**Kick-off: ball-shooting competition robot**

A student team needs one robot for this season's basketball-style game. They will drive it, repair it between matches and change it as they learn, with hand tools. We build one a year.

It must:
- pick up 203 mm foam balls (0.32 kg) from the carpet, up to 75 mm off its centre line
- carry three balls and shoot them singly into a hoop 2.5 m up, from 4 m away
- aim at least 75° to either side without turning its base, and cross that range in 2 s
- push down the edge of a hinged bridge with 4.5 kg (44 N), and keep it there if power fails
- drive at 1.8 m/s or more, and withstand pushing by robots of its own weight

Limits:
- 1,000 mm long in the driving direction, 1,250 mm wide and 1,400 mm high, bumpers included, in every position
- 54.4 kg without battery and bumpers, by the season's rules
- soft bumpers 127 mm tall round the base, open only where balls or the bridge need it

The season's kit fixes the 12 V, 18 Ah battery (76 × 181 × 167 mm), which must come out without tools between matches. A stop button must cut all drives. Matches last a little over two minutes, indoors.

Cost matters: this is a mid-priced machine, and tooling for a single robot will not pay.

We have a general prototype shop with printing, machining, sheet work, welding and woodwork. Outside suppliers offer casting, moulding, forging, extrusion, gear cutting and stock drive parts.

# The design

## What the game asks in numbers

I budgeted 59 kg complete, with 6 kg of battery and 7 kg of bumpers, but the pieces add up to about 67 kg. These cases, at that mass, size the robot:

- **Pushing:** at friction 1 the wheels slip at 66.6 × 9.81 = 653 N.
- **Shot:** from 1.06 m up, at 60° and 4 m from the hoop, the ball needs 7.6 m/s.
- **Bridge:** 44 N on a 220 mm arm is 9.7 N m.
- **Ball in the nip:** I allow 300 N on a flywheel shaft.

## A ball's path through the middle

The ball enters a 381 mm mouth, climbs a sloping conveyor, rises along the turret's axis and leaves between two flywheel shafts. This path decides most of the layout.

| Choice | Taken | Rejected | Why it loses |
|---|---|---|---|
| Throwing | two driven flywheel shafts | one shaft and a curved hood | The hood saves a motor, and its 15.2 m/s rim speed is within reach. But the ball rolls on it, so spin is tied to speed. |
| Turret bearing | two open rings | a central post | The post stands where a 203 mm ball must pass. The ring gear's bore leaves 274 mm. |
| Lifting | cords on one side, fixed guides on the other | cords on both sides | It needs a second set of shafts. At 1.3 m/s of cord the ball rolls up at about 0.65 m/s, or 0.5 s for 346 mm. |
| Traction | one gearbox a side, chained to both wheels | one driven axle | Only about half the weight gives grip, so it pushes with about 330 N. |
| Bridge arm | worm gearmotor | air cylinder | It adds a compressor and tank to a tight mass limit. The worm also holds without power. |

## Getting hold of a soft ball

A rubber-covered roller, 76 mm across, stands 215 mm up and squeezes a ball on the floor by 26 mm. Two clear walls, swept 38°, steer the ball to the guides. The front tie passes 11 mm above it.

Roller and conveyor have separate motors, so the roller can run while balls wait. The roller's bearings and both motors sit on two flat beds, lined up on the bench. They do not depend on the welded tower's accuracy.

Two cords and a foam pad lift the ball through the turret. A rubber kicker then presses it 22 mm against the low flywheel until the nip takes it.

The high flywheel's head slides on two rails. At its stop screws the gap is 149 mm, a squeeze of 54 mm. Four screws clamp it, so the team can try another hole.

## Torque at each axis

| Axis | Needed | Motor and reducer give | Load path |
|---|---|---|---|
| Drive, each side | 8 N m at a 0.3 g ramp (7 for the mass, about 1 for the motors' rotors); 23 N m at wheel slip | 16 N m rated, 55 peak: two motors through 14:50 twice | Slip puts 720 N on a tooth, about 170 MPa at its root. If one chain takes everything it pulls 990 N. |
| Arm | 9.7 N m | 14 rated, 43 peak | At stall: 217 MPa of torsion across the 12 mm axle's pin hole, and 22 MPa in the arm tube at its outer hub screw |
| Turret | 3.8 N m: about 0.4 kg m² to 110°/s in 0.2 s | 12 rated, 40 peak | A stalled turret puts 220 N on its stop |
| Conveyor | two balls weigh 6.3 N, plus friction | 2 N m × 36/20 ÷ 0.035 m = 103 N | belt, then three cords |
| Feeder | one ball weighs 3.1 N, plus friction | 2 N m ÷ 0.035 m = 57 N | two cords |
| Pickup | grip on carpet, to be tested | 2 N m ÷ 0.0382 m = 52 N | pinned plugs |
| Each flywheel shaft | its share of the 9 J that leaves with each ball | 0.7 N m rated, 2.1 peak | 300 N at mid-span gives 10 MPa in the 20 mm shaft |

Each wheel turns on two 6000 bearings on a fixed M10 bolt. The inner one lies under its sprocket. I estimate about 1.15 kN on it at wheel slip, against a static rating of 1.96 kN.

## Pieces for a single robot

Tooling cannot pay, so nearly everything starts as stock section, plate or bar.

| Pieces | Material | Process, and what it asks |
|---|---|---|
| Frame rails | 6061-T6 channel, 3.2 mm wall | Sawn and jig-drilled every 25.4 mm, so parts can move |
| Tower legs, decks, turret frame, shooter posts, guides | 6061-T6 tube, 2 and 1.5 mm walls | Sawn and TIG welded; threaded inserts follow welding, and closed deck ends need vents |
| Skids | 6061-T6 bar, 20 mm square | Sawn, rounded at the foot and tapped M6 |
| Funnels, trays | 5052-H32 sheet, 3 mm | Laser-cut and bent at a 4 mm inside radius |
| Gearbox plates, beds, shooter plate | 6061-T6, 8 and 5 mm | Laser-cut; bearing seats are bored afterwards |
| Bearing blocks | 6061-T6 | Milled, with a shoulder behind each bearing |
| Drive gears | 42CrMo4 | Hobbed and hardened |
| Sprockets, turret gears | 7075-T6 | Wheel sprockets laser-cut; drive sprockets turned and milled; turret gears hobbed |
| Shafts | 7075-T6, C45 or 42CrMo4 | Turned journals with shoulders |
| Wheels | PA12, rubber treads | Powder-printed; bearing seats are bored to size |
| Cord pulleys | acetal | Turned, then cross-drilled for pins |
| Panel, sweep walls, gear guard | polycarbonate | Routed |
| Bumpers | plywood, foam, fabric | Sawn boards, bought foam tubes, stretched covers |

Motors, turntable rings, bearings, chains, belts, couplings and control units are bought.

## Power across a turning joint

The turret swings only 90° each way, so five cords cross as one retractile coil instead of a slip ring. They climb one leg to a grip, then plug into a box on the turret. Leads on the shooter plate keep to one side of it, clear of the flywheels.

The main breaker is also the stop button. The electronics stand on an insulating panel. Sockets that could be confused carry the same supply.

## Build order and pit work

1. Bolt the frame with its rear skids, then fit the battery tray, the electronics panel, gearboxes, wheels and chains.
2. Weld the tower aside. Its gussets stand 2 mm off the rails, and shims of 0.5 to 3.5 mm take up the weld's pull.
3. Fit the arm, the front rails, the pickup on its beds, the conveyor and the front tie, whose outer bolts also hold the front skids.
4. Build up the turret, then add the shooter, which is assembled on the bench.
5. Add the battery, its plug and the bumpers.

With its leads unplugged, the shooter lifts off after six screws. The battery needs only its plug pulled and its strap opened.

## Against the brief

| Target | Verdict |
|---|---|
| Balls 75 mm off centre | Opening met: (381 − 203)/2 = 89 mm. Centring to be tested. |
| Three balls | Met: two on the guides, one in the feeder. Shooting them singly is to be tested. |
| Hoop 2.5 m up, 4 m away | Speed met: the rims reach 26.6 m/s at 2,500 rpm, against 7.6. Accuracy and spin-up to be tested. |
| Aim 75° each way in 2 s | Met: the switches act at about 86°. 150° takes 1.4 s at full speed, or about 1.6 s with the ramps. |
| 44 N on the bridge | Force met: 14/0.22 = 64 N at rated torque. Reach is open until the bridge's height is known. |
| Hold without power | By the worm; to be tested under shocks |
| 1.8 m/s | Met: 30.5 rad/s at the gearbox × 15/22 × 0.1016 m = 2.1 m/s |
| Pushing by other robots | Peak drive torque exceeds wheel slip, but rated torque does not, so full pushing is for short bursts; impacts to be tested |
| Size | Met: 896 × 1,092 × 1,251 mm with the arm at its longest reach, against 1,000 × 1,250 × 1,400 mm |
| 127 mm bumpers | Met, with openings of 381 mm at the mouth and 76 mm at the arm |
| 54.4 kg | To be weighed. The budget gives 46 kg, but adding up pieces and wiring comes to about 53.6 kg, which leaves 0.8 kg, or 1.5%, for errors in this sum. That takes 2 mm walls in the tower legs, shooter posts and turret frame: 3.2 mm would add 0.7, 0.26 and 0.24 kg, and the robot would weigh 54.8 kg. At 2 mm the stalled arm's 43 N m puts 32 MPa on its leg, and 300 N in the nip puts 17 MPa on the tall posts. With battery and bumpers that is about 67 kg, and wheel slip then takes 23 N m a side, still below the drive's peak. |
| Battery without tools; stop button | Met: plug and strap open by hand, and every drive is fed through the main breaker |
| Match of a little over two minutes | Not shown: 120 A for 2.5 minutes would take 5 of the 18 Ah, but voltage under load and motor heat are to be measured |
| Repair with hand tools | Shown for lifting off the shooter; other pit repairs to be tried |
| Cost | Not costed; pieces and bought parts must be priced before release |

These weak spots stay open, the first at least until its skids have been tried:

- The centre of mass is about 400 mm up, so the robot tips near 0.5 g. The drives can exceed that, so the controller must keep its 0.3 g ramp. A blocked robot can still surge when the other one gives way, and fall on someone. So a skid under each of the frame's four corners, 25 mm off the floor, catches it at a tilt of about 11°. At wheel slip it gets there with about 32 J, and it takes about 50 J to go over the skids. Before release they must be tried at full drive torque.
- The conveyor hands a ball over reliably only with the turret near its middle. The feeder then holds the ball while the turret aims. Each further ball costs a swing to the middle and back, about 1.8 s from 75°; the team has yet to say if that suits its play.
- The arm presses a bridge edge at the bumper's face only to about 184 mm above the floor (298 − 103 − 11). A longer arm would reach lower but stand further out. The brief gives no bridge height, so the team must supply it before the arm's length is settled.
- When level, the arm stands 32 mm beyond the bumpers and can be hit. Away from the bridge, the controller must keep it raised 35° or more, which brings it inside them.
- The flywheel gap is set by hand before a match. Fully open, at 227 mm, the wheels miss the ball, so the team's start list must include this setting.

design.py (build123d, millimetres) builds the pieces and their assembly, and ends with product, the parts list, where each made piece names the folder of its shop programs. Its other words: bodies: what moves as one, the first standing still; joins: how the copies of a body hold; joints: a tree, each at 0 in the pose drawn; stops: copies that meet at the end of a range; couples: gears, screws, belts and cables; rolls: how it runs on the floor; cables: drawn only; order: each copy with the way it comes from, and how far; show: about six seconds of the product at work; along: threaded on before the wire is fixed; yearly: how many are made in a year; spec: the ratings, loads, sizes and flows of such a product; drives: what moves each axis; tools: tool points with their payload. Part 1 of 5:

FILE: design.py
"""Ball-shooting competition robot: four-wheel base, tube tower, cord conveyor, flywheel turret and bridge arm."""

import math

from build123d import *


INCH = 25.4
CLEAR = {3: 3.4, 4: 4.5, 5: 5.5, 6: 6.6, 10: 10.5}  # clearance holes for metric screws
PITCH = {3: 0.5, 4: 0.7, 5: 0.8, 6: 1.0}
COUNTERSINK = 9.2  # for M4 ISO 10642
RIVET_NUTS = {4: (6, 9, 3.5), 5: (7, 11, 4.5)}  # hole, set length, and where the thread begins
BREAK = 0.5  # lead-in chamfer
EDGE_BREAK = 0.3  # on the cut edges of pieces that are too large to tumble
FIT = 0.03  # a sliding fit
TIGHT = 0.01  # a journal in its bearing
BEARINGS = {"6900": (10, 13.8, 22, 6), "6901": (12, 15.8, 24, 6), "6000": (10, 15.1, 26, 8)}  # bore, inner ring, outside, width
SEATS = {"6900": 21.98, "6901": 23.98, "6000": 25.92}  # N7 in aluminium, and tighter in the nylon wheel

# Frame: perforated channel
FRAME_Z, RAIL_H, RAIL_W, WALL = 144, 32, INCH, 3.2
FRAME_TOP, WEB_Z = FRAME_Z + RAIL_H, FRAME_Z + RAIL_H / 2
LONG_HOLES, REAR_HOLES, CROSS_HOLES, FRONT_HOLES = 26, 37, 25, 11
END_X, OUTER_Y, INNER_Y = 13.5 * INCH, 18 * INCH, 13 * INCH  # the rails' hole lines
CROSS_X = (-6.5 * INCH, -1.5 * INCH)
WEB_Y = INNER_Y + RAIL_W / 2
CORNER_BAR = (68, INCH / 2, INCH)
MOUTH = OUTER_Y + RAIL_W / 2 - FRONT_HOLES * INCH  # half the intake's width
TIE_BLOCK_H, BUMPER_POST_H, LONE_POST_Y = 1.5 * INCH, 2.5 * INCH, -9 * INCH  # they back the bumpers' upper half; the tie on the blocks clears a ball by 11
BLOCK_HOLE, POST_HOLES = 18, (19, 45)  # across the blocks and the posts, and their heights in a post, for lightness
TIE_Y = (-OUTER_Y, -INNER_Y, INNER_Y, OUTER_Y)
TIE_SLEEVE = 12  # inside the tie, round each of its bolts
BUMPER_POSTS = (-OUTER_Y, LONE_POST_Y, INNER_Y, OUTER_Y)
SKID_W, SKID_GAP, SKID_EDGE = 20, 25, 3  # a bar under each corner, its height above the floor, and the round at its foot; it touches at a tilt of 11 degrees

# Wheels and flywheels: the 8 inch kit pattern, six holes on a 47.6 mm circle
WHEEL_R, TREAD, RIM_R, WINDOW_R, HUB_R = 4 * INCH, 10, 87, 81.5, 30.5
WHEEL_W, WHEEL_BORE, WHEEL_WEB, RIB_H, HEAD_DEPTH, RECESS = 32, 21, 6, 28, 5.5, 2.5  # the outer bearing lies recessed
TREAD_RIVET, RIVET_SINK, RIVET_ROW, SEAM, SEAM_RIVETS = 4.9, 2.5, 8.5, 270, 6  # the seam's angle, and the rivets' either side of it
SPOKES, SPOKE_W, RIB_W, WINDOW_CORNER, BOLT_R = 6, 13, 3, 5, 23.8
AXLE_X = 8.5 * INCH
ROAD_TURN = {(-1, -1): 47, (-1, 1): 31, (1, -1): 23, (1, 1): 30}
BRACKET_L, BRACKET_SHIFT, BRACKET_FOOT, BRACKET_WEB, BRACKET_FLANGE = 3 * INCH, -3.2, 12.7, 6.4, 9
BRACKET_RIB = (10.4, 16.4, 12.7)  # from and to above the axle, height
BRACKET_HOLES, BRACKET_HOLE, SPARE_AXLE = (-36, -12.7, 12.7), 6.4, 9.5
AXLE_SET = 4  # the axle slides so far each way under its head, which takes up 7 mm of chain
AXLE_COLLAR = 7  # it lifts the head and the nut above the rib, for a socket

# Gearbox, 14:50 twice, and ANSI 35 chain
MODULE, PINION_T, GEAR_T, SHIFT, BACKLASH = 1.25, 14, 50, 0.3, 0.08
CENTRES = MODULE * (PINION_T + GEAR_T) / 2
OUTPUT_Z, BOX_PLATE, BOX_SPAN, BOX_EDGE, POST_OD = 194, 8, 58, 9, 12  # at this height 68 links run with 1.3 mm of slack
LOW_POST, TOP_POST = (81, -42), (76, 63)
BOX_POSTS = [(s * x, y) for x, y in (LOW_POST, TOP_POST) for s in (-1, 1)]
BOX_WINDOW, BOX_WINDOW_R, BOX_WINDOW_AT = (42, 86), 10, (55, 11)  # either side of the outer bearings, for lightness
BOX_SCREWS = [(k * INCH, WEB_Z - OUTPUT_Z) for k in (-2.5, -0.5, 0.5, 2.5)]
GEAR_W, GEAR_BOSS, HEX, HEX_PLAY, COLLAR_D, STACK_GAP = 12, 1, 12.7, 0.1, 12.5, 0.5  # 1/2 inch hexagon
STAGE_1 = BOX_PLATE + STACK_GAP
STAGE_2 = STAGE_1 + GEAR_W
SHROUD_GAP, SHROUD_WALL, SHROUD_LID, SHROUD_SCREWS = 1, 1.6, 30, ((-42, -6), (42, -6))  # the lid begins above the chains
CHAIN_PITCH, ROLLER_D, CHAIN_H, CHAIN_W, CHAIN_IN, LINK_W = 9.525, 5.08, 9, 11.8, 4.8, 13.8  # ANSI B29.1: over the pins, between the plates, and at the connecting link
SPROCKET_W, DRIVE_T, WHEEL_T, CHAINS_APART = 4, 15, 22, 16
SPROCKET_HUB, SPROCKET_HUB_D, SPROCKET_HUB_L = 6, 25, 33  # both drive sprockets are cut on one hub, which stands out 6 toward the gear
SPROCKET_Z = [STAGE_2 + GEAR_W + SPROCKET_HUB + k * CHAINS_APART for k in (0, 1)]
DRUM_D, DRUM_W, DRUM_BORE = 55.5, 8, 22  # the standard allows a hub of 55.9 beside 22 teeth
DRUM_PILOT, DRUM_PILOT_L, DRUM_NOSE, DRUM_SEAT = 25.88, 6, 34, 25.99  # into the wheel; the nose centres the sprocket, and holds the inner bearing under it (M7)
LONG_DRUM_W = DRUM_W + CHAINS_APART
WHEEL_Y = WEB_Y + SPROCKET_Z[1] + SPROCKET_W + DRUM_W
MOTOR_D, MOTOR_L, MOTOR_PILOT, MOTOR_SHAFT, MOTOR_SCREWS, KEY = 63.5, 110, 0.75 * INCH, 8, 2 * INCH, 2  # the 2.5 inch CIM motor's face
UNF_10, UNF_10_L = (4.83, INCH / 32), 5 / 8 * INCH  # its screws are No. 10-32
ENCODER_D, ENCODER_H, ENCODER_EARS, ENCODER_HUB = 36, 10, 24, 3
WASHERS = {4: (9, 4.3, 0.8), 5: (10, 5.3, 1), 6: (12, 6.4, 1.6), 10: (20, 10.5, 2)}  # ISO 7089
THICK_WASHER = (17, 6.4, 3)  # DIN 7349, M6
AXLE_BOLT = (10, 150, 32)  # ISO 4014: the bearings sit on its plain shank

# Bumpers: 127 mm boards with two foam tubes
BUMPER_H, BUMPER_D, BUMPER_R, BUMPER_Z = 5 * INCH, 3 * INCH, 1.5 * INCH, 202.2
BOARD, CLOTH, NOODLE_D, NOODLE_BORE, T_NUT = 18, 1, 63.5, 19, 6.5
FRAME_HALF_X, FRAME_HALF_Y = END_X + RAIL_W / 2, OUTER_Y + RAIL_W / 2
SHORT_FROM, LONG_FROM = 323, -247  # the arm passes both ends with 25 mm for a finger
FRONT_L, SHORT_L, LONG_L = (FRAME_HALF_Y + BUMPER_D - y for y in (MOUTH, SHORT_FROM, LONG_FROM))
SIDE_BOLTS = [k * INCH for k in (-4.5, 0.5, 4.5)]  # between the wheels, where a key reaches them
FRONT_BOLTS = [k * INCH - MOUTH for k in (10, 14, 17)]
SHORT_BOLTS = [k * INCH - SHORT_FROM for k in (14, 17)]
LONG_BOLTS = [k * INCH - LONG_FROM for k in (-7, 4, 17)]

# Tower: 1 inch square tube
TUBE, LEAN, LEG_FOOT, LEG_L = INCH, 14.5, 247, 26.5 * INCH
THIN = 2  # the wall of the legs, the decks, the turret's frame, the shooter's posts and the front tie
VENT = 3  # under each tube that the welds close at both ends
LOWER_Z, LOWER_L, LOWER_IN = 615.6, 351, 137  # underside, length, and the half width inside
UPPER_Z, UPPER_L = 820.6, 18 * INCH
UPPER_IN = UPPER_L / 2 - TUBE
ANGLE, OUTRIGGER_X, CLIP_L = 28.6, 145.6, 20
STUB_BORE = (19, 100)  # from its inner end, for lightness
CABLE_SLOT, CABLE_Y, CABLE_IN, GROMMET = (40, 14), 292, 4, 2  # where cables pass the outriggers
LEG_LANES = CABLE_Y + 15.5, CABLE_Y + 10  # beside a leg: a sensor's lead, and a motor's
TIE_S, TIE_REACH = (200, 380, 630), {"Short": 32, "Long": 55}  # up the leg, and inboard from its middle
GUIDE_X, GUIDE_SLOPE, GUIDE_L, GUIDE_H = -124, 63.4, 606, 28  # its foot ends low enough for a ball to roll onto it
GUIDE_W, GUIDE_WALL, GUIDE_OUT = 12, 1.5, 87
SHEET, BEND_R = 3, 4
FUNNEL_X, FUNNEL_SWEEP, FUNNEL_DROP = 122, 9.4, 104
FUNNEL_WALL, FUNNEL_TAB, FUNNEL_EDGE = 228, 12, 280
FUNNEL_BOLTS = [(k * INCH, INNER_Y) for k in (6.5, 7.5)] + [(END_X, k * INCH) for k in (9, 11)]  # drilled through the rails' holes after welding
SWEEP_END, SWEEP, SWEEP_WALL = (327, 194), 38, (148, 91, 6)  # a clear wall, down past a ball's middle: its start, angle to the way of travel, and size; it centres a ball within 3 before the guides' feet
SWEEP_LIP, SWEEP_TOP, SWEEP_SCREWS, SWEEP_SCREW_Z = (128, 32), -5, (-42, 0, 42), -19  # the funnel's lip that carries it, and heights from the frame's top
FUNNEL_EYE, FUNNEL_CLAMP, FUNNEL_WINDOW = (185, 215), (180, 275), 16  # the lower ball sensor looks across the intake; the motor lead's clamp; room for the bed's bolts
FUNNEL_OPENINGS, OPENING_R = (((150, 116), (206, 139), (260, 180), (161, 180)), ((204, 196), (242, 196), (242, 262), (204, 262))), 6  # their corners, for lightness
TOP_EYE_X = -10  # in the lower deck: it sees a ball's crown before the ball meets the feeder
GUSSET, GUSSET_X, GUSSET_HIGH, GUSSET_LOW = 8, 9.5 * INCH, 55, 13
GUSSET_GAP, GUSSET_LEAD = 2, 1.5  # each gusset stands off its rail, for the welded tower's width; a shim of 0.5 to 3.5, picked to suit, fills the gap

# Conveyor, pickup and feeder
PILLOW_H, PILLOW_R, PILLOW_L, PILLOW_BASE, PILLOW_BOLTS = 14.5, 16.5, 64, 8, 24
PILLOW_W, FLANGE_W, FLANGE_BOLTS = 16, 10, 15
FLANGE_R, FLANGE_EAR, FLANGE_EAR_W = 16, 27, 17
FOOT_S, TRANSFER_C, BELT_SET = 119, 89.1, 4  # up the leg; the conveyor's motor lies below, and slides 4 each way to tension its belt
PICKUP_X, PICKUP_Y, BED, BED_BOLT = 278, 200, 8, (11.5 * INCH, INNER_Y)  # the roller's bearings and both motors stand on two beds that are bolted to the frame
BED_BACK, BED_EDGE, BED_WINDOW = 24, 12, ((314, 268), 26)
HEAD = (80, 603)
PULLEY_R, CORD_D = 32, 6
SMALL_R, FEED_FOOT = 27, (-129, 683)  # to clear the ring
PULLEY_W, PULLEY_HUB_D, PULLEY_HUB, PIN_D, PIN_AT, SHAFT_D = 16, 28, 12, 4, 15.5, 14
FOOT_SHAFT_D, FOOT_HUB_D, FLOAT = 30, 40, 1.5  # the foot shaft spans the tower; the head shaft's far bearing floats
CONVEYOR_Y, FEEDER_Y = (-36, 0, 36), (-15, 15)
BELT_PITCH, BELT_W, BELT_BACK, PITCH_LINE, BELT_FACE, BELT_HUB = 5, 15, 1.7, 0.57, 20.5, 7.5  # HTD 5M belts, and their pulleys' width and hub
BELT_PULLEYS = {"Conveyor": (20, 10, 23), "Foot": (36, FOOT_SHAFT_D, 44), "Kicker": (20, 10, 23)}  # teeth, bore and hub
BELT_GAP = 4  # either side of the pulley on the conveyor's motor
ROLLER_OD, ROLLER_WALL, ROLLER_HALF, PLUG_IN, PLUG_PIN = 60.3, 3.9, 160, 16, 10  # 2 inch PVC pipe
ROLLER_RUBBER, RUBBER_HALF = 8, 95  # it squeezes a ball 26 on the floor, and 15 at the guides' foot
COUPLING_D, COUPLING_L, COUPLING_IN, COUPLING_GAP = 20, 30, 10, 0.5  # jaw coupling, size 9: each shaft enters 10
GM_D, GM_L, GM_PILOT, GM_BOLT_R, GM_SHAFT, GM_OUT, GM_FLAT = 38, 57, 22, 15, 10, 22, 4.5  # 550-size planetary gearmotor; the length is without its gearbox
GEARBOX_L = {"Belt": 41, "Flywheel": 33}
GM_TABS, GM_LONG = 7, 41  # the terminals with their sleeved flag connectors, behind the motor; the shaft that carries a pulley
SHAFT_FLAT = 1  # under each set screw that carries a drive
GM_SET = COUPLING_GAP + COUPLING_L - COUPLING_IN + GM_OUT  # from a bearing block to its gearmotor's face
BALL_R, BALLS = 4 * INCH, ((90, 297), (-15, 494), (-2, 862))
BALL_SEAMS, SEAM_W = ((151, 10), (32, 18), (90, 0)), 1.2

# Turret
LOWER_RING, UPPER_RING = (162.5, 9, (75, 105, 255, 285)), (220, 13, (0, 90, 180, 270))  # radius, height, angles of the fixed race's screws
RACE, RING_SCREWS = 12, (30, 150, 210, 330)
GEAR_Z, RING_GEAR_W = LOWER_Z + TUBE + LOWER_RING[1], 6
DRIVER_Z = GEAR_Z - LOWER_Z - SHEET  # the pinion's underside, above the tray
WINDOW_H = DRIVER_Z - 5  # the turret motor's case
TURRET_MODULE, RING_T, TURRET_T, TURRET_PINION_W, RING_GEAR_BORE = 2, 160, 40, 4, 137
PINION_Y, DRIVER_R, DRIVER_PILOT = TURRET_MODULE * (RING_T + TURRET_T) / 2, 12, 10
WINDOW_BOSSES, WINDOW_BOSS_H = ((44, -10), (25, 33), (-42, -20)), 22
TRAY_HALF, TRAY_Y, TRAY_DEPTH, MESH_SET = 145, 163, 90, 2  # the motor slides 2 each way to set the mesh
GUARD, GUARD_R = 2, 166  # a clear ring turns with the ring gear, and covers its teeth
CAP_GAP, CAP_LID, CAP_WALL, CAP_POST, CAP_EARS = 1, 1.2, 2, 12, ((-60, -10), (60, -10))  # a cap stands over the pinion; the turret's frame passes 1.8 above it
GEAR_TOP = GEAR_Z + RING_GEAR_W
TURRET_L, TURRET_Z = 330, GEAR_TOP + GUARD
TURRET_IN, TURRET_SCREWS = TURRET_L / 2 - TUBE, (148.5, 20)
FEED_SHELF = (66, 24, 8)
UPRIGHT, UPRIGHT_WALL, UPRIGHT_L, UPRIGHT_Y = 30, 2, 265.5, 65
BACKING, BACKING_Z, BACKING_SCREWS, PAD = 6, (690, 889), (710, 840), (60, 22)  # they stand 28 out from the uprights, so that the cords squeeze the ball 18
PLATE_Z, PLATE, PLATE_X, PLATE_HALF = UPPER_Z + TUBE + UPPER_RING[1], 5, (-212, 219), 236
BALL_WAY, BALL_WAY_X, PLATE_WINDOWS = 107, -10, (((-150, 150), (-194, -124)), ((-104, -22), (124, 194)), ((60, 150), (134, 194)))
PLATE_TOP = PLATE_Z + PLATE
FEED_HEAD = (-138, PLATE_TOP + PILLOW_H)
FEED_BLOCKS, MOUNT_W, MOUNT_R, MOUNT_BOLTS = (-50, 44), 10, 20, 28  # the motor's can ends 13.5 before the rail
FEED_MOTOR_Y = FEED_BLOCKS[1] + PILLOW_W / 2 + GM_SET
RAIL_Y, RAIL_HOLES, RAIL_FIRST, RAIL_HOLE, RAIL_HOLE_Z = 206, 14, -6.25 * INCH, 6, 13.5
POST_W, POST_D, POST_X, POST_L = 1.5 * INCH, INCH, (-193, 196), (12 * INCH, 5 * INCH)
FLY_X, FLY_DROP, FLY_TURN = (-195.5, 196), 23, ((33, 51), (41, 49))
RAIL_SCREWS, RAIL_SCREW_Y, CLIP_HOLE, CLIP_BORE = (-52, 60, 165), 15, 15, 7
POST_FOOT, POST_SCREWS, POST_GAP, HEAD_SLOT = INCH, 9, 2.5, 7.5  # the foot's seam lies above the rail; gap and slot leave room for the weld's pull
HEAD_ROOM = 14.5  # in the plate, for the washers under the rails
POST_Y = RAIL_Y + WALL + POST_GAP + POST_D / 2
HEAD_TRAVEL, STOP_HOLE, STOP_HEAD = 113, 3, 8.5  # the tall head slides on the rails, up to a screw in one hole of each
STOP_X = RAIL_FIRST + STOP_HOLE * INCH
HEAD_SET = STOP_X - STOP_HEAD / 2 - POST_X[0] - POST_W / 2  # the flywheels' gap goes from 227 to 149 for shooting; the next hole gives 128
SHELF_HOLE, SHELF_HOLE_Y, SHELF_WINDOW, WINDOW_Y = 12, 198, 44, {"motor": (114, 180), "belt": (87, 196)}  # for the motor's cable, the belt and lightness
SHELF_W, SHELF_H, BLOCK_W, BLOCK_UP, BLOCK_DOWN = 3 * INCH, 12, 43, 24, 28
BLOCK_Y, BLOCK_T, BLOCK_SCREWS, FLY_SHAFT, FLY_HUB, FLY_HUB_D = 50, 12, 13, 20, 12, 58
FLY_MOTOR_Y = BLOCK_Y + BLOCK_T + GM_SET
BED_TOP = FRAME_TOP + SHEET + BED
BED_MOTOR_Y = {1: PICKUP_Y + BLOCK_T + GM_SET, -1: PICKUP_Y + BLOCK_T + 2 * BELT_GAP + BELT_FACE + BELT_HUB + MOUNT_W}  # the faces of the pickup's motor, and of the conveyor's on the near side
TRANSFER_Y = MOUNT_W + BELT_GAP + BELT_FACE / 2 - BED_MOTOR_Y[-1]
FLYWHEELS = [(x, PLATE_TOP + WALL + length - FLY_DROP) for x, length in zip(FLY_X, POST_L)]
YOKE, YOKE_LEG, YOKE_BAR, YOKE_GAP = 8, (63, 85), 24, 6  # it ties the tall posts under their wheels, and carries the kicker
KICKER_C, KICKER_BELT_Y, KICKER_CORE, KICKER_D, KICKER_HALF = 187.5, -97, 20, 32, 45  # it takes the ball from the feeder, and presses it 22 on the low flywheel up to the nip
KICKER_SET, YOKE_SLOT, YOKE_RECESS, YOKE_SINK = 3, 6, 12, 4  # the kicker slides 3 each way to tension its belt; its screws' heads lie sunk in the yoke's back
KICKER_X, KICKER_Y = POST_X[0] - POST_W / 2 + YOKE + PILLOW_H, sum(YOKE_LEG) / 2
KICKER = (KICKER_X, FLYWHEELS[0][1] - math.sqrt(KICKER_C ** 2 - (KICKER_X - FLY_X[0]) ** 2))
DOG_R, DOG_D, DOG_L, STOP_BLOCK, DECK_SCREWS = 183, 12, 32, (28, 27, 20), (13, 27)
TURRET_SWING = 90  # each way

# Arm
ARM_L, ARM_TAIL, ARM_UP, ARM_RANGE = 220, 27, 21, (-35, 105)  # the range, above level
ARM_STOP_S, ARM_STOP_L, ARM_REST_Y = 190, 48, -11 * INCH  # the stops meet the arm itself: a stub on the leg so far from the pivot, and a block on the rear rail
CASE_R, WORM_Y, CAN_R, CAN_X = 44.5, 37, 31, (58.5, 134.5)
BRACE_END, BRACE_SLOPE, BRACE_L = (67.5, 65), 25, 115
ARM_PLATE, ARM_PLATE_R, ARM_BOSS_R, ARM_BOSSES, CASE_Y, CASE_W = 5, 43, 33, (133, 180, 250), -370, 32
ARM_HUB_D, ARM_HUB_W, ARM_HUB_Y, ARM_BOLT_R, ARM_PIN = 50, 14, -311.5, 17, 5
SOCKET_D, SOCKET_PIN, ARM_EARS, LIMIT_R, LIMIT_SCREWS = 20, 6, 35, 34.5, 7
SWITCH, SWITCH_NOSE, SWITCH_SPOT, SWITCH_SEAT = (32, 12, 12), 20, 14, 8  # its nose and sensing spot lie along +x from the screws' middle
ARM_SPOT = 7.5  # the spot lies so far past each end of the range: the arm's edge covers it 8 degrees before the stop

# Electrics
BATTERY, BATTERY_X, LID_H = (76, 181, 167), -91, 20  # 12 V 18 Ah block
LEDGE, TERMINALS, TERMINAL_H = (11, 14), ((19.5, -78), (29.5, 78)), 6.5  # the lid's step, plus and minus on it, and their bolts' height
TERMINAL, BOOT_WALL, BOOT_SLEEVE = (13, 12, 12), 1.5, 14  # a tab with its bolt and lug, and the boot over it
TRAY_WALL, TRAY_SCREW_Y, STRAP = 100, 2 * INCH, (25, 1.5)
PANEL, PANEL_X, PANEL_HALF, PANEL_NOTCH = INCH / 4, (-355, 72), 255, 103
PANEL_STEP = (-152, 226)  # ahead of the rear cross rail it is only as wide as the motor controllers need
PANEL_WINDOWS = {"Distribution board": (95, 146), "Robot controller": (136, 68), "Radio": (127, 93), "Motor controller": (30, 38)}  # under the units, for air and lightness
EAR = 4  # under the screw heads of the bought units
BRANCHES, BRANCH_PITCH = 11, 15  # one for each motor
PANEL_TOP = FRAME_TOP + PANEL
PANEL_BOLTS = [(x, s * k * INCH) for x, k in ((-END_X, 8), (CROSS_X[0], 9), (CROSS_X[1], 3)) for s in (-1, 1)]
SLOTS = [(x, s * y) for s in (-1, 1) for y in (136, 196) for x in (-118, -42, 34)]  # twelve places beside the battery
UNITS = {  # size, ear holes, places on the panel
    "Distribution board": ((115, 166, 20), ((0, -90), (0, 90)), [(-240, 0)]),
    "Main breaker": ((46, 70, 30), ((0, -42), (0, 42)), [(-328, 0)]),
    "Robot controller": ((156, 88, 62), ((-85, 0), (85, 0)), [(-262, 146)]),
    "Radio": ((147, 113, 32), ((-81, 0), (81, 0)), [(-255, -165)]),
    "Motor controller": ((44, 54, 30), ((-29, -21), (29, 21)), SLOTS[:2] + SLOTS[3:]),
    "Signal lamp": ((32, 32, 20), ((-23, 0), (23, 0)), [SLOTS[2]]),
}
BATTERY_PLUG, PLUG_AT, PLUG_NOSE, SOCKET_SCREWS = (37, 48, 16), (-156, 0), (31, 12, 11), ((-9.5, -INCH), (9.5, -INCH))  # each half, and where they meet; one screw ends in a hole of the cross rail
PWM_PLUGS, INPUT_PLUGS = ([(3 + 5.6 * k, v) for k in range(BRANCHES)] for v in (19, -3))  # on the signal board
SUPPLY_PLUG, RIBBON_PLUG, LAMP_PLUG = (-54, 12), (-24, -17), (-8, 19)
BOARD_AT, BOARD_SIZE, BOARD_HOLES, BOARD_LIFT = (-255, 223), (146, 56, 1.6), (68, 23), 5
EYE, EYE_EARS, TURRET_EYE = (22, 14, 20), ((-17, 0), (17, 0)), (0, 140)
CAMERA, CAMERA_EARS, CAMERA_AT = (24, 46, 40), ((0, -30), (0, 30)), (194, 125)
JUNCTION, JUNCTION_EARS, JUNCTION_Z = (28, 70, 88), ((0, -42), (0, 42)), 760  # it holds the coil out, clear of the ball at either end of the swing
CLAMP, CLAMP_EARS, CLAMP_AT, LEAD_H = (12, 24, 24), ((0, -18), (0, 18)), (40, 173), 16  # for the two long leads on the shooter plate, and for each bed's motor
GRIP, GRIP_EARS, GRIP_S = (22, 22, 47), ((-17, 0), (17, 0)), 545  # it anchors the turret's cords on the leg, just under their coil
CORDS, CORD_WEB, CORD_FIRST = (7, 7, 7, 4, 5), 0.2, 12  # their diameters, and where they lie from the leg's inner face

X, Y, Z = Vector(1, 0, 0), Vector(0, 1, 0), Vector(0, 0, 1)
BASE = (Align.CENTER, Align.CENTER, Align.MIN)
HANG = (Align.CENTER, Align.CENTER, Align.MAX)


def polar(r, angle):
    return r * math.cos(math.radians(angle)), r * math.sin(math.radians(angle))


def at(x, y, z, out=Z, along=None):
    """A place whose z points along out."""
    return Location(Plane((x, y, z), x_dir=along, z_dir=out))


def facing(side, x, y, z):
    """A place whose z points across the robot toward that side, and whose y points up."""
    return at(x, y, z, side * Y, -side * X)


def on_leg(s, out):
    """(x, z) of a point s up the intake-end leg and out from its centre line."""
    return LEG_FOOT + polar(s, 90 + LEAN)[0] + polar(out, LEAN)[0], FRAME_TOP + polar(s, 90 + LEAN)[1] + polar(out, LEAN)[1]


FOOT, PICKUP = on_leg(FOOT_S, TUBE / 2 + PILLOW_H), (PICKUP_X, BED_TOP + BLOCK_DOWN)
CONVEYOR_MOTOR = (FOOT[0] + math.sqrt(TRANSFER_C ** 2 - (FOOT[1] - PICKUP[1]) ** 2), PICKUP[1])
PIVOT = (-FOOT[0], FOOT[1])
ARM_TURN = 180 - ARM_UP
LIMITS = [180 - angle for angle in ARM_RANGE]


def drill(d, places, depth):
    """Holes into the piece in hand, each from its place along -z. A tapped hole has the thread's diameter."""
    with Locations(*places):
        Cylinder(d / 2, depth, align=HANG, mode=Mode.SUBTRACT)


def drill_top(d, points, top, depth=None):
    drill(d, [Pos(x, y, top) for x, y in points], depth or top)


def tap_blind(d, places, depth):
    drill(d, places, depth)
    drill(d - PITCH[d], places, depth + 3 * PITCH[d])


def countersink(places, depth):
    with Locations(*places):
        CounterSinkHole(CLEAR[4] / 2, COUNTERSINK / 2, depth, 90)


def rivet_holes(d, places, wall=WALL):
    with Locations(*places):
        CounterSinkHole(RIVET_NUTS[d][0] / 2, RIVET_NUTS[d][0] / 2 + BREAK, wall, 90)


def slot_top(width, a, b, top):
    """A long hole through the piece in hand, between two centres."""
    with BuildSketch() as slot:
        SlotCenterPoint((Vector(a) + Vector(b)) / 2, b, width)
    extrude(slot.sketch, top, mode=Mode.SUBTRACT)


def oblong(length, width):
    with BuildSketch() as outline:
        SlotOverall(length, width) if length > width else Circle(width / 2)
    return outline.sketch


def barrel(*steps):
    """Round steps (diameter, from, to) along z on the piece in hand."""
    for d, low, high in steps:
        with Locations((0, 0, low)):
            Cylinder(d / 2, high - low, align=BASE)


def block(xs, ys, zs, mode=Mode.ADD):
    with Locations((sum(xs) / 2, sum(ys) / 2, sum(zs) / 2)):
        Box(abs(xs[1] - xs[0]), abs(ys[1] - ys[0]), abs(zs[1] - zs[0]), mode=mode)


def rims(piece, *rounds):
    """The round edges (diameter, z) of a piece, for its chamfers."""
    return [e for e in piece.edges().filter_by(GeomType.CIRCLE) if any(abs(e.radius - d / 2) < 0.002 and abs(e.arc_center.Z - z) < 0.002 for d, z in rounds)]


def corners(sketch, *points):
    return [v for v in sketch.vertices() if any(math.dist((v.X, v.Y), p) < 0.01 for p in points)]


def hollows(sketch):
    """The inside corners of a sketch's outline."""
    face = sketch.faces()[0]
    return [v for v in face.outer_wire().vertices() if sum(face.is_inside((v.X + dx, v.Y + dy, 0)) for dx, dy in (polar(0.05, a) for a in range(7, 360, 30))) > 7]


def teeth(module, count, shift=0.0):
    """A 20 degree involute gear, with a tooth on +x."""
    pitch, pressure = module * count / 2, math.radians(20)
    base, root, tip = pitch * math.cos(pressure), pitch - module * (1.25 - shift), pitch + module * (1 + shift)
    involute = lambda a: math.tan(a) - a
    half = lambda r: math.degrees((module * (math.pi / 2 + 2 * shift * math.tan(pressure)) - BACKLASH) / (2 * pitch) + involute(pressure) - involute(math.acos(min(base / r, 1))))
    flank = [max(base, root), (max(base, root) + tip) / 2, tip]
    with BuildLine() as tooth:
        for side in (-1, 1):
            ThreePointArc(*(polar(r, side * half(r)) for r in flank))
            if base > root:
                Line(polar(root, side * half(base)), polar(base, side * half(base)))
        ThreePointArc(*(polar(tip, side * half(tip)) for side in (-1, 0, 1)))
        ThreePointArc(polar(root, half(root)), polar(root, 180 / count), polar(root, 360 / count - half(root)))
    gear = Face(Wire([edge.rotate(Axis.Z, 360 * k / count) for k in range(count) for edge in tooth.edges()]))
    return gear if gear.normal_at().Z > 0 else -gear


def sprocket_radii(count):
    """Pitch and tip radius."""
    pitch = CHAIN_PITCH / 2 / math.sin(math.pi / count)
    return pitch, pitch + ROLLER_D / 2


def sprocket(count):
    """ANSI 35 teeth: a roller seat between flanks that open by 28 degrees."""
    (pitch, tip), seat, flare = sprocket_radii(count), ROLLER_D / 2 + 0.1, 28
    with BuildSketch() as gap:
        with BuildLine():
            x, y = polar(seat, 90 + flare)
            reach = polar(2 * seat, flare)
            ThreePointArc((x, y), (-seat, 0), (x, -y))
            Polyline((x, -y), (x + reach[0], -y - reach[1]), (x + reach[0], y + reach[1]), (x, y))
        make_face()
    with BuildSketch() as wheel:
        Circle(tip)
        with PolarLocations(pitch, count):
            add(gap.sketch, mode=Mode.SUBTRACT)
    return wheel.sketch


def loop(r1, r2, distance):
    """The outline round two wheels, the first at the origin and the second on +x."""
    turn = math.degrees(math.acos((r1 - r2) / distance))
    (ax, ay), (bx, by) = polar(r1, turn), polar(r2, turn)
    with BuildSketch() as outline:
        with BuildLine():
            ThreePointArc((ax, ay), (-r1, 0), (ax, -ay))
            Line((ax, -ay), (distance + bx, -by))
            ThreePointArc((distance + bx, -by), (distance + r2, 0), (distance + bx, by))
            Line((distance + bx, by), (ax, ay))
        make_face()
    return outline.sketch


def box_tube(length, w=TUBE, h=TUBE, wall=WALL):
    """Stock tube along x, about the origin."""
    with BuildPart() as tube:
        with BuildSketch(Plane.YZ):
            Rectangle(w, h)
            Rectangle(w - 2 * wall, h - 2 * wall, mode=Mode.SUBTRACT)
        extrude(amount=length / 2, both=True)
    return tube.part


def angle_bar(length, leg):
    """Stock angle along x, its legs along +y and +z."""
    with BuildPart() as bar:
        with BuildSketch(Plane.YZ):
            Polygon((0, 0), (leg, 0), (leg, WALL), (WALL, WALL), (WALL, leg), (0, leg), align=None)
        extrude(amount=length / 2, both=True)
    return bar.part


def sleeve(outside, bore, length):
    with BuildPart() as piece:
        barrel((outside, 0, length))
        drill_top(bore, [(0, 0)], length)
    return piece.part


# ---- Frame

def stations(count):
    return [(k - (count - 1) / 2) * INCH for k in range(count)]


def rail(count):
    """Channel with a hole every inch in web and flanges; the web is at +y."""
    with BuildPart() as piece:
        with BuildSketch(Plane.YZ):
            Rectangle(RAIL_W, RAIL_H)
            with Locations((-WALL / 2, 0)):
                Rectangle(RAIL_W - WALL, RAIL_H - 2 * WALL, mode=Mode.SUBTRACT)
        extrude(amount=count * INCH / 2, both=True)
        drill_top(CLEAR[6], [(x, 0) for x in stations(count)], RAIL_H / 2, RAIL_H)
        drill(CLEAR[6], [at(x, RAIL_W / 2, 0, Y) for x in stations(count)], WALL)
    return piece.part


def make_long_rail():
    return rail(LONG_HOLES)


def make_rear_rail():
    return rail(REAR_HOLES)


def make_cross_rail():
    return rail(CROSS_HOLES)


def make_front_rail():
    return rail(FRONT_HOLES)


def make_corner_bar():
    with BuildPart() as piece:
        Box(*CORNER_BAR)
        drill_top(CLEAR[6], [(x, 0) for x in stations(3)], INCH / 2, INCH)
    return piece.part


def bolted_block(height, holes):
    with BuildPart() as piece:
        Box(RAIL_W, RAIL_W, height, align=BASE)
        drill_top(CLEAR[6], [(0, 0)], height)
        drill(BLOCK_HOLE, [at(0, RAIL_W / 2, z, Y) for z in holes], RAIL_W)
    return piece.part


def make_tie_block():
    return bolted_block(TIE_BLOCK_H, [TIE_BLOCK_H / 2])


def make_bumper_post():
    return bolted_block(BUMPER_POST_H, POST_HOLES)


def make_skid():
    """It hangs from the corner's long bolt, and catches the robot as it tilts."""
    with BuildPart() as piece:
        Box(SKID_W, SKID_W, FRAME_Z - SKID_GAP, align=HANG)
        fillet(piece.edges().group_by(Axis.Z)[0], SKID_EDGE)
        tap_blind(6, [Pos(0, 0, 0)], 20)
    return piece.part


def make_rail_spacer():
    """Between the flanges, under the post that has no corner bar."""
    return sleeve(CORNER_BAR[1], CLEAR[6], CORNER_BAR[2])


def make_front_tie():
    """It closes the frame over the mouth, guards the roller and backs the front bumpers."""
    with BuildPart() as piece:
        add(box_tube(2 * FRAME_HALF_Y, wall=THIN))
        drill_top(TIE_SLEEVE + 0.2, [(y, 0) for y in TIE_Y], TUBE / 2, THIN)
        drill_top(CLEAR[6], [(y, 0) for y in TIE_Y], TUBE / 2, TUBE)
    return piece.part


def make_tie_sleeve():
    """It passes the tie's upper wall, and takes the bolt's clamp down to the lower one."""
    return sleeve(TIE_SLEEVE, CLEAR[6], TUBE - THIN)


def make_axle_bracket():
    """About the axle; the web faces the wheel."""
    top, ends = FRAME_Z - WHEEL_R, (BRACKET_SHIFT - BRACKET_L / 2, BRACKET_SHIFT + BRACKET_L / 2)
    with BuildPart() as piece:
        block(ends, (-BRACKET_FOOT, top), (0, BRACKET_WEB))
        fillet(piece.edges().filter_by(Axis.Z).group_by(Axis.Y)[0], 4)
        block(ends, (top - BRACKET_FLANGE, top), (0, RAIL_W))
        block(ends, BRACKET_RIB[:2], (0, BRACKET_RIB[2]))
        slot_top(CLEAR[10], (-AXLE_SET, 0), (AXLE_SET, 0), BRACKET_WEB)
        drill_top(SPARE_AXLE, [(-INCH, 0), (INCH, 0)], BRACKET_WEB)
        drill_top(BRACKET_HOLE, [(x, INCH) for x in BRACKET_HOLES], BRACKET_WEB)
        drill(6, [at(x, top, RAIL_W / 2, Y) for x in (-INCH, INCH)], BRACKET_FLANGE)
    return piece.part


def make_battery_tray():
    """About the middle of the battery's underside."""
    half, width = BATTERY[1] / 2 + BEND_R, BATTERY[0] - 2
    with BuildPart() as piece:
        with BuildSketch(Plane.YZ) as section:
            Polygon((-half - SHEET, -SHEET), (half + SHEET, -SHEET), (half + SHEET, TRAY_WALL), (half, TRAY_WALL), (half, 0), (-half, 0), (-half, TRAY_WALL), (-half - SHEET, TRAY_WALL), align=None)
            fillet(corners(section, (half, 0), (-half, 0)), BEND_R)
            fillet(corners(section, (half + SHEET, -SHEET), (-half - SHEET, -SHEET)), BEND_R + SHEET)
        extrude(amount=width / 2, both=True)
        block((CROSS_X[0] - RAIL_W / 2 - BATTERY_X, CROSS_X[1] + RAIL_W / 2 - BATTERY_X), (-TRAY_SCREW_Y - 15, TRAY_SCREW_Y + 15), (-SHEET, 0))
        drill_top(CLEAR[5], [(x - BATTERY_X, s * TRAY_SCREW_Y) for x in CROSS_X for s in (-1, 1)], 0, SHEET)
        for s in (-1, 1):  # for the strap
            block((s * BATTERY[0] / 2, s * (BATTERY[0] / 2 + 5)), (-STRAP[0] / 2 - 1.5, STRAP[0] / 2 + 1.5), (-SHEET, 0), Mode.SUBTRACT)
    return piece.part


def board_holes():
    return [(sx * BOARD_HOLES[0], sy * BOARD_HOLES[1]) for sx in (-1, 1) for sy in (-1, 1)]


def make_panel():
    with BuildPart() as piece:
        with BuildSketch() as outline:
            with Locations((sum(PANEL_X) / 2, 0)):
                Rectangle(PANEL_X[1] - PANEL_X[0], 2 * PANEL_HALF)
            with Locations((CROSS_X[1] + RAIL_W / 2, 0)):
                Rectangle(PANEL_HALF, 2 * PANEL_NOTCH, align=(Align.MIN, Align.CENTER), mode=Mode.SUBTRACT)
            with Locations((BATTERY_X, 0)):
                Rectangle(BATTERY[0] + 6, 2 * PANEL_NOTCH, mode=Mode.SUBTRACT)
            with Locations((RAIL_W / 2 + 3 - END_X, LONE_POST_Y + RAIL_W / 2 + 3)):
                Rectangle(PANEL_HALF, PANEL_HALF, align=Align.MAX, mode=Mode.SUBTRACT)
            with Locations(*[(PANEL_STEP[0], s * (PANEL_STEP[1] + PANEL_HALF / 2)) for s in (-1, 1)]):
                Rectangle(PANEL_HALF, PANEL_HALF, align=(Align.MIN, Align.CENTER), mode=Mode.SUBTRACT)
            for name, window in PANEL_WINDOWS.items():
                with Locations(*UNITS[name][2]):
                    Rectangle(*window, mode=Mode.SUBTRACT)
            fillet(outline.vertices(), 5)
        extrude(amount=PANEL)
        drill_top(CLEAR[5], PANEL_BOLTS, PANEL)
        drill_top(4, [(x + u, y + v) for _, ears, places in UNITS.values() for x, y in places for u, v in ears], PANEL)
        drill_top(4, [(PLUG_AT[0] + u, PLUG_AT[1] + v) for u, v in SOCKET_SCREWS], PANEL)
        drill_top(3, [(BOARD_AT[0] + u, BOARD_AT[1] + v) for u, v in board_holes()], PANEL)
    return piece.part


def make_signal_board():
    with BuildPart() as piece:
        Box(*BOARD_SIZE, align=BASE)
        drill_top(3.2, board_holes(), BOARD_SIZE[2])
    return piece.part


# ---- Wheels and drive

def bolt_circle():
    return [polar(BOLT_R, 360 * (k + 0.5) / SPOKES) for k in range(SPOKES)]


def tread_rivets():
    """(angle, height) either side of the web: four at the seam, four opposite to balance them, and one in each other window."""
    rows = [WHEEL_W / 2 + s * RIVET_ROW for s in (-1, 1)]
    half = [(s * SEAM_RIVETS, z) for s in (-1, 1) for z in rows] + [(k * 360 / SPOKES, z) for k, z in enumerate(rows, 1)]
    return [((SEAM + turn + angle) % 360, z) for turn in (0, 180) for angle, z in half]


def on_rim(r):
    return [Rot(0, 0, angle) * at(r, 0, z, X) for angle, z in tread_rivets()]


def make_wheel():
    """Six ribbed spokes in a T-section rim; the screw heads sink into the top."""
    seat, depth = SEATS["6000"], BEARINGS["6000"][3] + RECESS
    with BuildPart() as piece:
        with BuildSketch():
            Circle(WHEEL_R - TREAD)
            Circle(RIM_R, mode=Mode.SUBTRACT)
            Circle(HUB_R)
        extrude(amount=WHEEL_W)
        with BuildSketch(mode=Mode.PRIVATE) as windows:
            Circle(WINDOW_R)
            Circle(HUB_R + 2, mode=Mode.SUBTRACT)
            with PolarLocations(WINDOW_R / 2, SPOKES):
                Rectangle(WINDOW_R + 2, SPOKE_W, mode=Mode.SUBTRACT)
            fillet(windows.vertices(), WINDOW_CORNER)
        with BuildSketch(Plane.XY.offset(WHEEL_W / 2)):
            Circle(RIM_R + 1)
            add(windows.sketch, mode=Mode.SUBTRACT)
        extrude(amount=WHEEL_WEB / 2, both=True)
        with Locations((0, 0, WHEEL_W / 2)), PolarLocations((RIM_R + HUB_R) / 2, SPOKES):
            Box(RIM_R - HUB_R + 2, RIB_W, RIB_H)
        drill_top(WHEEL_BORE, [(0, 0)], WHEEL_W)
        drill(seat, [at(0, 0, WHEEL_W), at(0, 0, 0, -Z)], depth)
        drill_top(CLEAR[5], bolt_circle(), WHEEL_W)
        drill_top(9.5, bolt_circle(), WHEEL_W, HEAD_DEPTH)
        drill(TREAD_RIVET, on_rim(WHEEL_R - TREAD), WHEEL_R - TREAD - RIM_R + 1)
        chamfer(rims(piece, (seat, 0), (seat, WHEEL_W)), BREAK)
    return piece.part


def make_tread():
    with BuildPart() as piece:
        add(sleeve(2 * WHEEL_R, 2 * (WHEEL_R - TREAD), WHEEL_W))
        drill(TREAD_RIVET, on_rim(WHEEL_R), TREAD + 1)
    return piece.part


def make_wheel_sprocket():
    with BuildPart() as piece:
        extrude(sprocket(WHEEL_T), SPROCKET_W)
        drill_top(DRUM_NOSE + 0.2, [(0, 0)], SPROCKET_W)
        drill_top(CLEAR[5], bolt_circle(), SPROCKET_W)
    return piece.part


def drum(width):
    """The sprocket lies under z = 0, on the nose that holds the wheel's inner bearing; a spigot enters the wheel."""
    low, high = BREAK - SPROCKET_W, width + DRUM_PILOT_L
    with BuildPart() as piece:
        barrel((DRUM_NOSE, low, 0), (DRUM_D, 0, width), (DRUM_PILOT, width, high))
        drill_top(DRUM_BORE, [(0, 0)], high, high - low)
        drill(DRUM_SEAT, [at(0, 0, low, -Z)], BEARINGS["6000"][3])
        chamfer(rims(piece, (DRUM_D, 0), (DRUM_D, width), (DRUM_NOSE, low), (DRUM_SEAT, low), (DRUM_PILOT, high)), BREAK)
        drill_top(CLEAR[5], bolt_circle(), width)
    return piece.part


def make_sprocket_drum():
    return drum(DRUM_W)


def make_long_sprocket_drum():
    return drum(LONG_DRUM_W)


def make_long_axle_spacer():
    return sleeve(14, 10.2, SPROCKET_Z[0] + BREAK - WASHERS[10][2])


def make_middle_axle_spacer():
    return sleeve(14, 10.2, SPROCKET_W - BREAK + DRUM_W + WHEEL_W - RECESS - 2 * BEARINGS["6000"][3])


def make_offset_axle_spacer():
    """It lies between the bearings with a long drum, and inboard of them with a short one."""
    return sleeve(14, 10.2, CHAINS_APART)


def make_axle_collar():
    return sleeve(WASHERS[10][0], CLEAR[10], AXLE_COLLAR)


def make_short_axle_spacer():
    return sleeve(14, 10.2, OUTER_Y - RAIL_W / 2 - WASHERS[10][2] - WHEEL_Y - WHEEL_W + RECESS)


def seat(piece, bearing, points, top):
    """Seats from the top face, on a shoulder that touches the outer ring only."""
    _, _, outside, width = BEARINGS[bearing]
    drill_top(outside - 4, points, top)
    drill_top(SEATS[bearing], points, top, width)
    chamfer(rims(piece, (SEATS[bearing], top)), BREAK)


def gearbox_plate():
    (low_x, low), (high_x, high) = LOW_POST, TOP_POST
    with BuildPart() as piece:
        with BuildSketch():
            Polygon((-low_x, low), (low_x, low), (high_x, high), (-high_x, high), align=None)
            offset(amount=BOX_EDGE)
        extrude(amount=BOX_PLATE)
        seat(piece, "6900", [(0, 0), (0, CENTRES)], BOX_PLATE)
    return piece.part


def make_motor_plate():
    with BuildPart() as piece:
        add(gearbox_plate())
        drill_top(MOTOR_PILOT + 0.05, [(s * CENTRES, CENTRES) for s in (-1, 1)], BOX_PLATE)
        drill_top(CLEAR[5], [(s * CENTRES, CENTRES + t * MOTOR_SCREWS / 2) for s in (-1, 1) for t in (-1, 1)], BOX_PLATE)
        drill_top(6, BOX_POSTS + BOX_SCREWS, BOX_PLATE)
        drill_top(4, SHROUD_SCREWS, BOX_PLATE)
    return piece.part


def make_outer_plate():
    with BuildPart() as piece:
        add(gearbox_plate())
        drill_top(CLEAR[6], BOX_POSTS, BOX_PLATE)
        with BuildSketch(), Locations(*[(s * BOX_WINDOW_AT[0], BOX_WINDOW_AT[1]) for s in (-1, 1)]):
            RectangleRounded(*BOX_WINDOW, BOX_WINDOW_R)
        extrude(amount=BOX_PLATE, mode=Mode.SUBTRACT)
        drill_top(3, [(-ENCODER_EARS, 0), (ENCODER_EARS, 0)], BOX_PLATE)
    return piece.part


def make_gearbox_post():
    return sleeve(POST_OD, CLEAR[6], BOX_SPAN)


def tip_d(module, count, shift=0.0):
    return module * (count + 2 + 2 * shift)


def gear_train(grow):
    """The outline round all the gears of one gearbox."""
    with BuildSketch() as outline:
        with Locations((0, 0), (0, CENTRES)):
            Circle(tip_d(MODULE, GEAR_T, -SHIFT) / 2 + grow)
        with Locations((-CENTRES, CENTRES), (CENTRES, CENTRES)):
            Circle(tip_d(MODULE, PINION_T, SHIFT) / 2 + grow + 1)
    return outline.sketch

def make_gear_shroud():
    """It stands on the motor plate, keeps fingers out of the meshes and the grease in."""
    high, outside = STAGE_2 + GEAR_W - BOX_PLATE + STACK_GAP, gear_train(SHROUD_GAP + SHROUD_WALL)
    with BuildPart() as piece:
        extrude(outside, high + 2 * SHROUD_WALL)
        block((-BOX_SPAN, BOX_SPAN), (-BOX_SPAN, SHROUD_LID), (high, BOX_SPAN), Mode.SUBTRACT)
        with BuildSketch():
            SlotCenterPoint((0, SHROUD_SCREWS[0][1]), SHROUD_SCREWS[1], 10)
        extrude(amount=EAR)
        extrude(gear_train(SHROUD_GAP), high + SHROUD_WALL, mode=Mode.SUBTRACT)
        drill_top(COLLAR_D + 2, [(0, CENTRES)], BOX_SPAN)
        drill_top(CLEAR[4], SHROUD_SCREWS, EAR)
    return piece.part


def make_motor_pinion():
    with BuildPart() as piece:
        extrude(teeth(MODULE, PINION_T, SHIFT), GEAR_W)
        drill_top(MOTOR_SHAFT - 0.02, [(0, 0)], GEAR_W)
        block((0, (MOTOR_SHAFT + KEY) / 2), (-KEY / 2, KEY / 2), (0, GEAR_W), Mode.SUBTRACT)
    return piece.part


def gear_blank(bore):
    """A boss on each side, and six holes that lighten it."""
    with BuildPart() as piece:
        barrel((20, 0, GEAR_W), (tip_d(MODULE, GEAR_T, -SHIFT), GEAR_BOSS, GEAR_W - GEAR_BOSS))
        drill_top(bore, [(0, 0)], GEAR_W)
        drill_top(12, [polar(19.5, 60 * k + 30) for k in range(6)], GEAR_W)
    return piece.part


def make_gear():
    with BuildPart() as piece:
        add(gear_blank(HEX - 1))
        extrude(teeth(MODULE, GEAR_T, -SHIFT), GEAR_W, mode=Mode.INTERSECT)
        with BuildSketch():
            RegularPolygon(HEX / 2, 6, major_radius=False)
        extrude(amount=GEAR_W, mode=Mode.SUBTRACT)
    return piece.part


def gearbox_shaft(steps, end, to_grind=0):
    """A journal and a collar for each 6900 bearing, and the steps between them."""
    bore, width = BEARINGS["6900"][0] + TIGHT + to_grind, BEARINGS["6900"][3]
    with BuildPart() as piece:
        barrel((bore, BOX_PLATE - width, end), (COLLAR_D, BOX_PLATE, BOX_PLATE + BOX_SPAN), *steps)
        chamfer(rims(piece, (bore, BOX_PLATE - width), (bore, end)), BREAK)
    return piece.part


def cut_hexagon(low, high):
    with BuildSketch(Plane.XY.offset(low)) as waste:
        Circle(HEX)
        RegularPolygon((HEX - HEX_PLAY) / 2, 6, major_radius=False, mode=Mode.SUBTRACT)
    extrude(waste.sketch, high - low, mode=Mode.SUBTRACT)


def cluster_blank():
    return gearbox_shaft([(15, STAGE_1, STAGE_2), (tip_d(MODULE, PINION_T, SHIFT), STAGE_2, STAGE_2 + GEAR_W)], BOX_PLATE + BOX_SPAN + BEARINGS["6900"][3], 0.15)


def make_cluster_shaft():
    with BuildPart() as piece:
        add(gearbox_shaft([(15, STAGE_1, STAGE_2)], BOX_PLATE + BOX_SPAN + BEARINGS["6900"][3]))
        cut_hexagon(STAGE_1, STAGE_2)
        extrude(Pos(0, 0, STAGE_2) * teeth(MODULE, PINION_T, SHIFT), GEAR_W)
    return piece.part


def output_blank():
    return gearbox_shaft([(15, STAGE_1, BOX_PLATE + BOX_SPAN - STACK_GAP)], 2 * BOX_PLATE + BOX_SPAN + ENCODER_H)


def make_output_shaft():
    with BuildPart() as piece:
        add(output_blank())
        cut_hexagon(STAGE_2, BOX_PLATE + BOX_SPAN - STACK_GAP)
    return piece.part


SPROCKET_ROWS = (SPROCKET_HUB, SPROCKET_HUB + CHAINS_APART)
SPROCKET_SCREW = at(0, -SPROCKET_HUB_D / 2, (sum(SPROCKET_ROWS) + SPROCKET_W) / 2, -Y)


def make_drive_sprocket():
    """Two rows of teeth on one hub; a set screw between them clamps it on a flat of the hexagon."""
    with BuildPart() as piece:
        barrel((SPROCKET_HUB_D, 0, SPROCKET_HUB_L))
        for z in SPROCKET_ROWS:
            extrude(Pos(0, 0, z) * sprocket(DRIVE_T), SPROCKET_W)
        with BuildSketch():
            RegularPolygon(HEX / 2, 6, major_radius=False)
        extrude(amount=SPROCKET_HUB_L, mode=Mode.SUBTRACT)
        drill(5, [SPROCKET_SCREW], SPROCKET_HUB_D / 2)
    return piece.part


# ---- Tower

def pillow_nuts(s):
    return [Pos(s + u, 0, TUBE / 2) for u in (-PILLOW_BOLTS, PILLOW_BOLTS)]


def make_leg():
    """About the middle of its foot; z is the face that carries the pillow blocks."""
    with BuildPart() as piece:
        with Locations(((LEG_L - TUBE) / 2, 0, 0)):
            add(box_tube(LEG_L + TUBE, wall=THIN))
        split(bisect_by=Plane((0, 0, 0), z_dir=(polar(1, LEAN)[0], 0, polar(1, LEAN)[1])))
        rivet_holes(5, pillow_nuts(FOOT_S), THIN)
    return piece.part


GRIP_NUTS = [at(GRIP_S + u, TUBE / 2, 0, Y) for u, _ in GRIP_EARS]


def make_cord_leg():
    """The turret's cords climb it, to their grip."""
    with BuildPart() as piece:
        add(make_leg())
        rivet_holes(4, GRIP_NUTS, THIN)
    return piece.part


def make_stub():
    with BuildPart() as piece:
        Box(WEB_Y - UPPER_L / 2, TUBE, TUBE)
        drill(STUB_BORE[0], [at((UPPER_L / 2 - WEB_Y) / 2, 0, 0, -X)], STUB_BORE[1])
    return piece.part


def race_r(ring, inner):
    """The radius of a race's screws."""
    return ring[0] - RACE / 2 - inner * (RACE + 0.5)


def fixed_screws(ring):
    return [polar(race_r(ring, False), angle) for angle in ring[2]]


def ring_nuts(ring, inside):
    """In the top of a deck's tube, whose inner face is at -y."""
    return [Pos(x, y - inside - TUBE / 2, TUBE / 2) for x, y in fixed_screws(ring) if y > inside]


def face_nuts(*xs):
    return [at(x, -TUBE / 2, 0, -Y) for x in xs]


def make_lower_deck_side():
    """Holes for the flange block at both ends, and for the ball sensor, so that it serves either side."""
    with BuildPart() as piece:
        add(box_tube(LOWER_L, wall=THIN))
        rivet_holes(4, ring_nuts(LOWER_RING, LOWER_IN) + face_nuts(*[TOP_EYE_X + u for u, _ in EYE_EARS]), THIN)
        rivet_holes(5, face_nuts(*[s * HEAD[0] + u for s in (-1, 1) for u in (-FLANGE_BOLTS, FLANGE_BOLTS)]), THIN)
    return piece.part


def deck_end(length):
    with BuildPart() as piece:
        add(box_tube(length, wall=THIN))
        drill(VENT, [at(0, 0, -TUBE / 2, -Z)], THIN)
    return piece.part


def make_lower_deck_end():
    return deck_end(2 * LOWER_IN)


def make_upper_deck_side():
    with BuildPart() as piece:
        add(box_tube(UPPER_L, wall=THIN))
        rivet_holes(4, ring_nuts(UPPER_RING, UPPER_IN) + face_nuts(*[s * x for x in DECK_SCREWS for s in (-1, 1)]), THIN)
    return piece.part


def make_upper_deck_end():
    with BuildPart() as piece:
        add(deck_end(2 * UPPER_IN))
        rivet_holes(4, ring_nuts(UPPER_RING, UPPER_IN), THIN)
    return piece.part


def make_outrigger():
    """A cable slot at each end, so that it serves either side."""
    leg, half = INNER_Y - TUBE / 2, (CABLE_SLOT[0] - CABLE_SLOT[1]) / 2
    with BuildPart() as piece:
        add(angle_bar(leg - GUIDE_OUT, ANGLE))
        for s in (-1, 1):
            slot_top(CABLE_SLOT[1], *[(s * (CABLE_Y - (leg + GUIDE_OUT) / 2) + u, (ANGLE + WALL) / 2) for u in (-half, half)], WALL)
    return piece.part


def make_outrigger_end():
    return angle_bar(CLIP_L, ANGLE)


def make_guide():
    """About the middle of its level top end."""
    with BuildPart() as piece:
        with Locations(((GUIDE_L - GUIDE_H) / 2, 0, 0)):
            add(box_tube(GUIDE_L + GUIDE_H, GUIDE_W, GUIDE_H, GUIDE_WALL))
        split(bisect_by=Plane((0, 0, 0), z_dir=(polar(1, GUIDE_SLOPE)[1], 0, -polar(1, GUIDE_SLOPE)[0])))
    return piece.part


def sweep_place():
    """The middle of the far sweep wall's back, at the frame's top; x runs toward the mouth, and -y to the ball."""
    return Location(SWEEP_END, SWEEP) * Pos(-SWEEP_WALL[0] / 2, SWEEP_WALL[2])


def funnel_lips():
    """(place, length, drop) of the back wall and of the sweep wall's lip: each bend begins on its place's x, and turns down toward +y."""
    back = Location((FUNNEL_X, GUIDE_OUT), 90 - FUNNEL_SWEEP) * Pos(0, -BEND_R)
    lip = sweep_place() * Pos(SWEEP_WALL[0] / 2 - 2, BEND_R + SHEET) * Rot(0, 0, 180)
    return (back, FUNNEL_WALL, FUNNEL_DROP), (lip, *SWEEP_LIP)


def funnel_top():
    """The flat between the two bends, with a tab on the inner rail and one on the front rail."""
    (back, wall, _), (lip, length, _) = funnel_lips()
    (x0, y0), (x1, _), (x2, y1), (_, y2) = FUNNEL_BOLTS
    spot = lambda place, *local: tuple(point(place, *local, 0))[:2]
    relief, mouth, tab = spot(back, wall + SHEET, 0), spot(lip, -SHEET, 0), FUNNEL_TAB
    side = [relief, (x0 - tab, relief[1]), (x0 - tab, y0 + tab), (x1 + tab, y0 + tab), (x1 + tab, FUNNEL_EDGE)]
    front = [(x2 - tab - 8, FUNNEL_EDGE), (x2 - tab, y2 + tab), (x2 + tab, y2 + tab), (x2 + tab, y1 - tab), (x2 - tab, y1 - tab), mouth]
    with BuildSketch() as openings:
        for points in FUNNEL_OPENINGS:
            Polygon(*points, align=None)
        fillet(openings.vertices(), OPENING_R)
    with BuildSketch() as top:
        Polygon(*reversed([spot(back, 0, 0), *side, *front, spot(lip, length + SHEET, 0), spot(back, 0, -2 * SHEET)]), align=None)
        add(openings.sketch, mode=Mode.SUBTRACT)
        with Locations(*FUNNEL_BOLTS):
            Circle(CLEAR[6] / 2, mode=Mode.SUBTRACT)
        with Locations(Location(FUNNEL_EYE, -90)), Locations(*EYE_EARS):
            Circle(CLEAR[4] / 2, mode=Mode.SUBTRACT)
        with Locations(FUNNEL_CLAMP), Locations(*CLAMP_EARS):
            Circle(CLEAR[4] / 2, mode=Mode.SUBTRACT)
        with Locations((PICKUP_X, PICKUP_Y + BLOCK_T / 2)):
            SlotCenterToCenter(2 * BLOCK_SCREWS, FUNNEL_WINDOW, mode=Mode.SUBTRACT)
        with Locations((PICKUP_X, sum(BED_MOTOR_Y.values()) / 2 - MOUNT_W / 2)):
            SlotCenterToCenter(2 * (BLOCK_SCREWS + BELT_SET), FUNNEL_WINDOW + 6, mode=Mode.SUBTRACT)
    return top.sketch


def hanging_lip(length, drop):
    outer = BEND_R + SHEET
    with BuildPart() as lip:
        with BuildSketch(Plane.YZ):
            with BuildLine():
                Polyline((BEND_R, -BEND_R), (BEND_R, -drop), (outer, -drop), (outer, -BEND_R))
                RadiusArc((0, SHEET), (outer, -BEND_R), outer)
                Line((0, SHEET), (0, 0))
                RadiusArc((0, 0), (BEND_R, -BEND_R), BEND_R)
            make_face()
        extrude(amount=length, dir=X)
    return lip.part


def sweep_screws():
    """On the far sweep wall's face."""
    return [sweep_place() * at(u, -SWEEP_WALL[2], SWEEP_SCREW_Z, -Y) for u in SWEEP_SCREWS]


def make_far_funnel():
    """x and y are the robot's, and z = 0 is the frame's top."""
    with BuildPart() as piece:
        extrude(funnel_top(), SHEET, dir=Z)
        for place, length, drop in funnel_lips():
            with Locations(place):
                add(hanging_lip(length, drop))
        drill(CLEAR[4], sweep_screws(), SWEEP_WALL[2] + SHEET)
    return piece.part


def make_near_funnel():
    with BuildPart() as piece:
        add(mirror(make_far_funnel(), Plane.XZ, mode=Mode.PRIVATE))
    return piece.part


def make_sweep_wall():
    """About the middle of its back's top edge; the ball runs on +z, well below the screws' heads."""
    length, height, thick = SWEEP_WALL
    with BuildPart() as piece:
        with BuildSketch():
            RectangleRounded(length, height, 6, align=(Align.CENTER, Align.MAX))
        extrude(amount=thick)
        drill_top(CLEAR[4], [(u, SWEEP_SCREW_Z - SWEEP_TOP) for u in SWEEP_SCREWS], thick)
    return piece.part
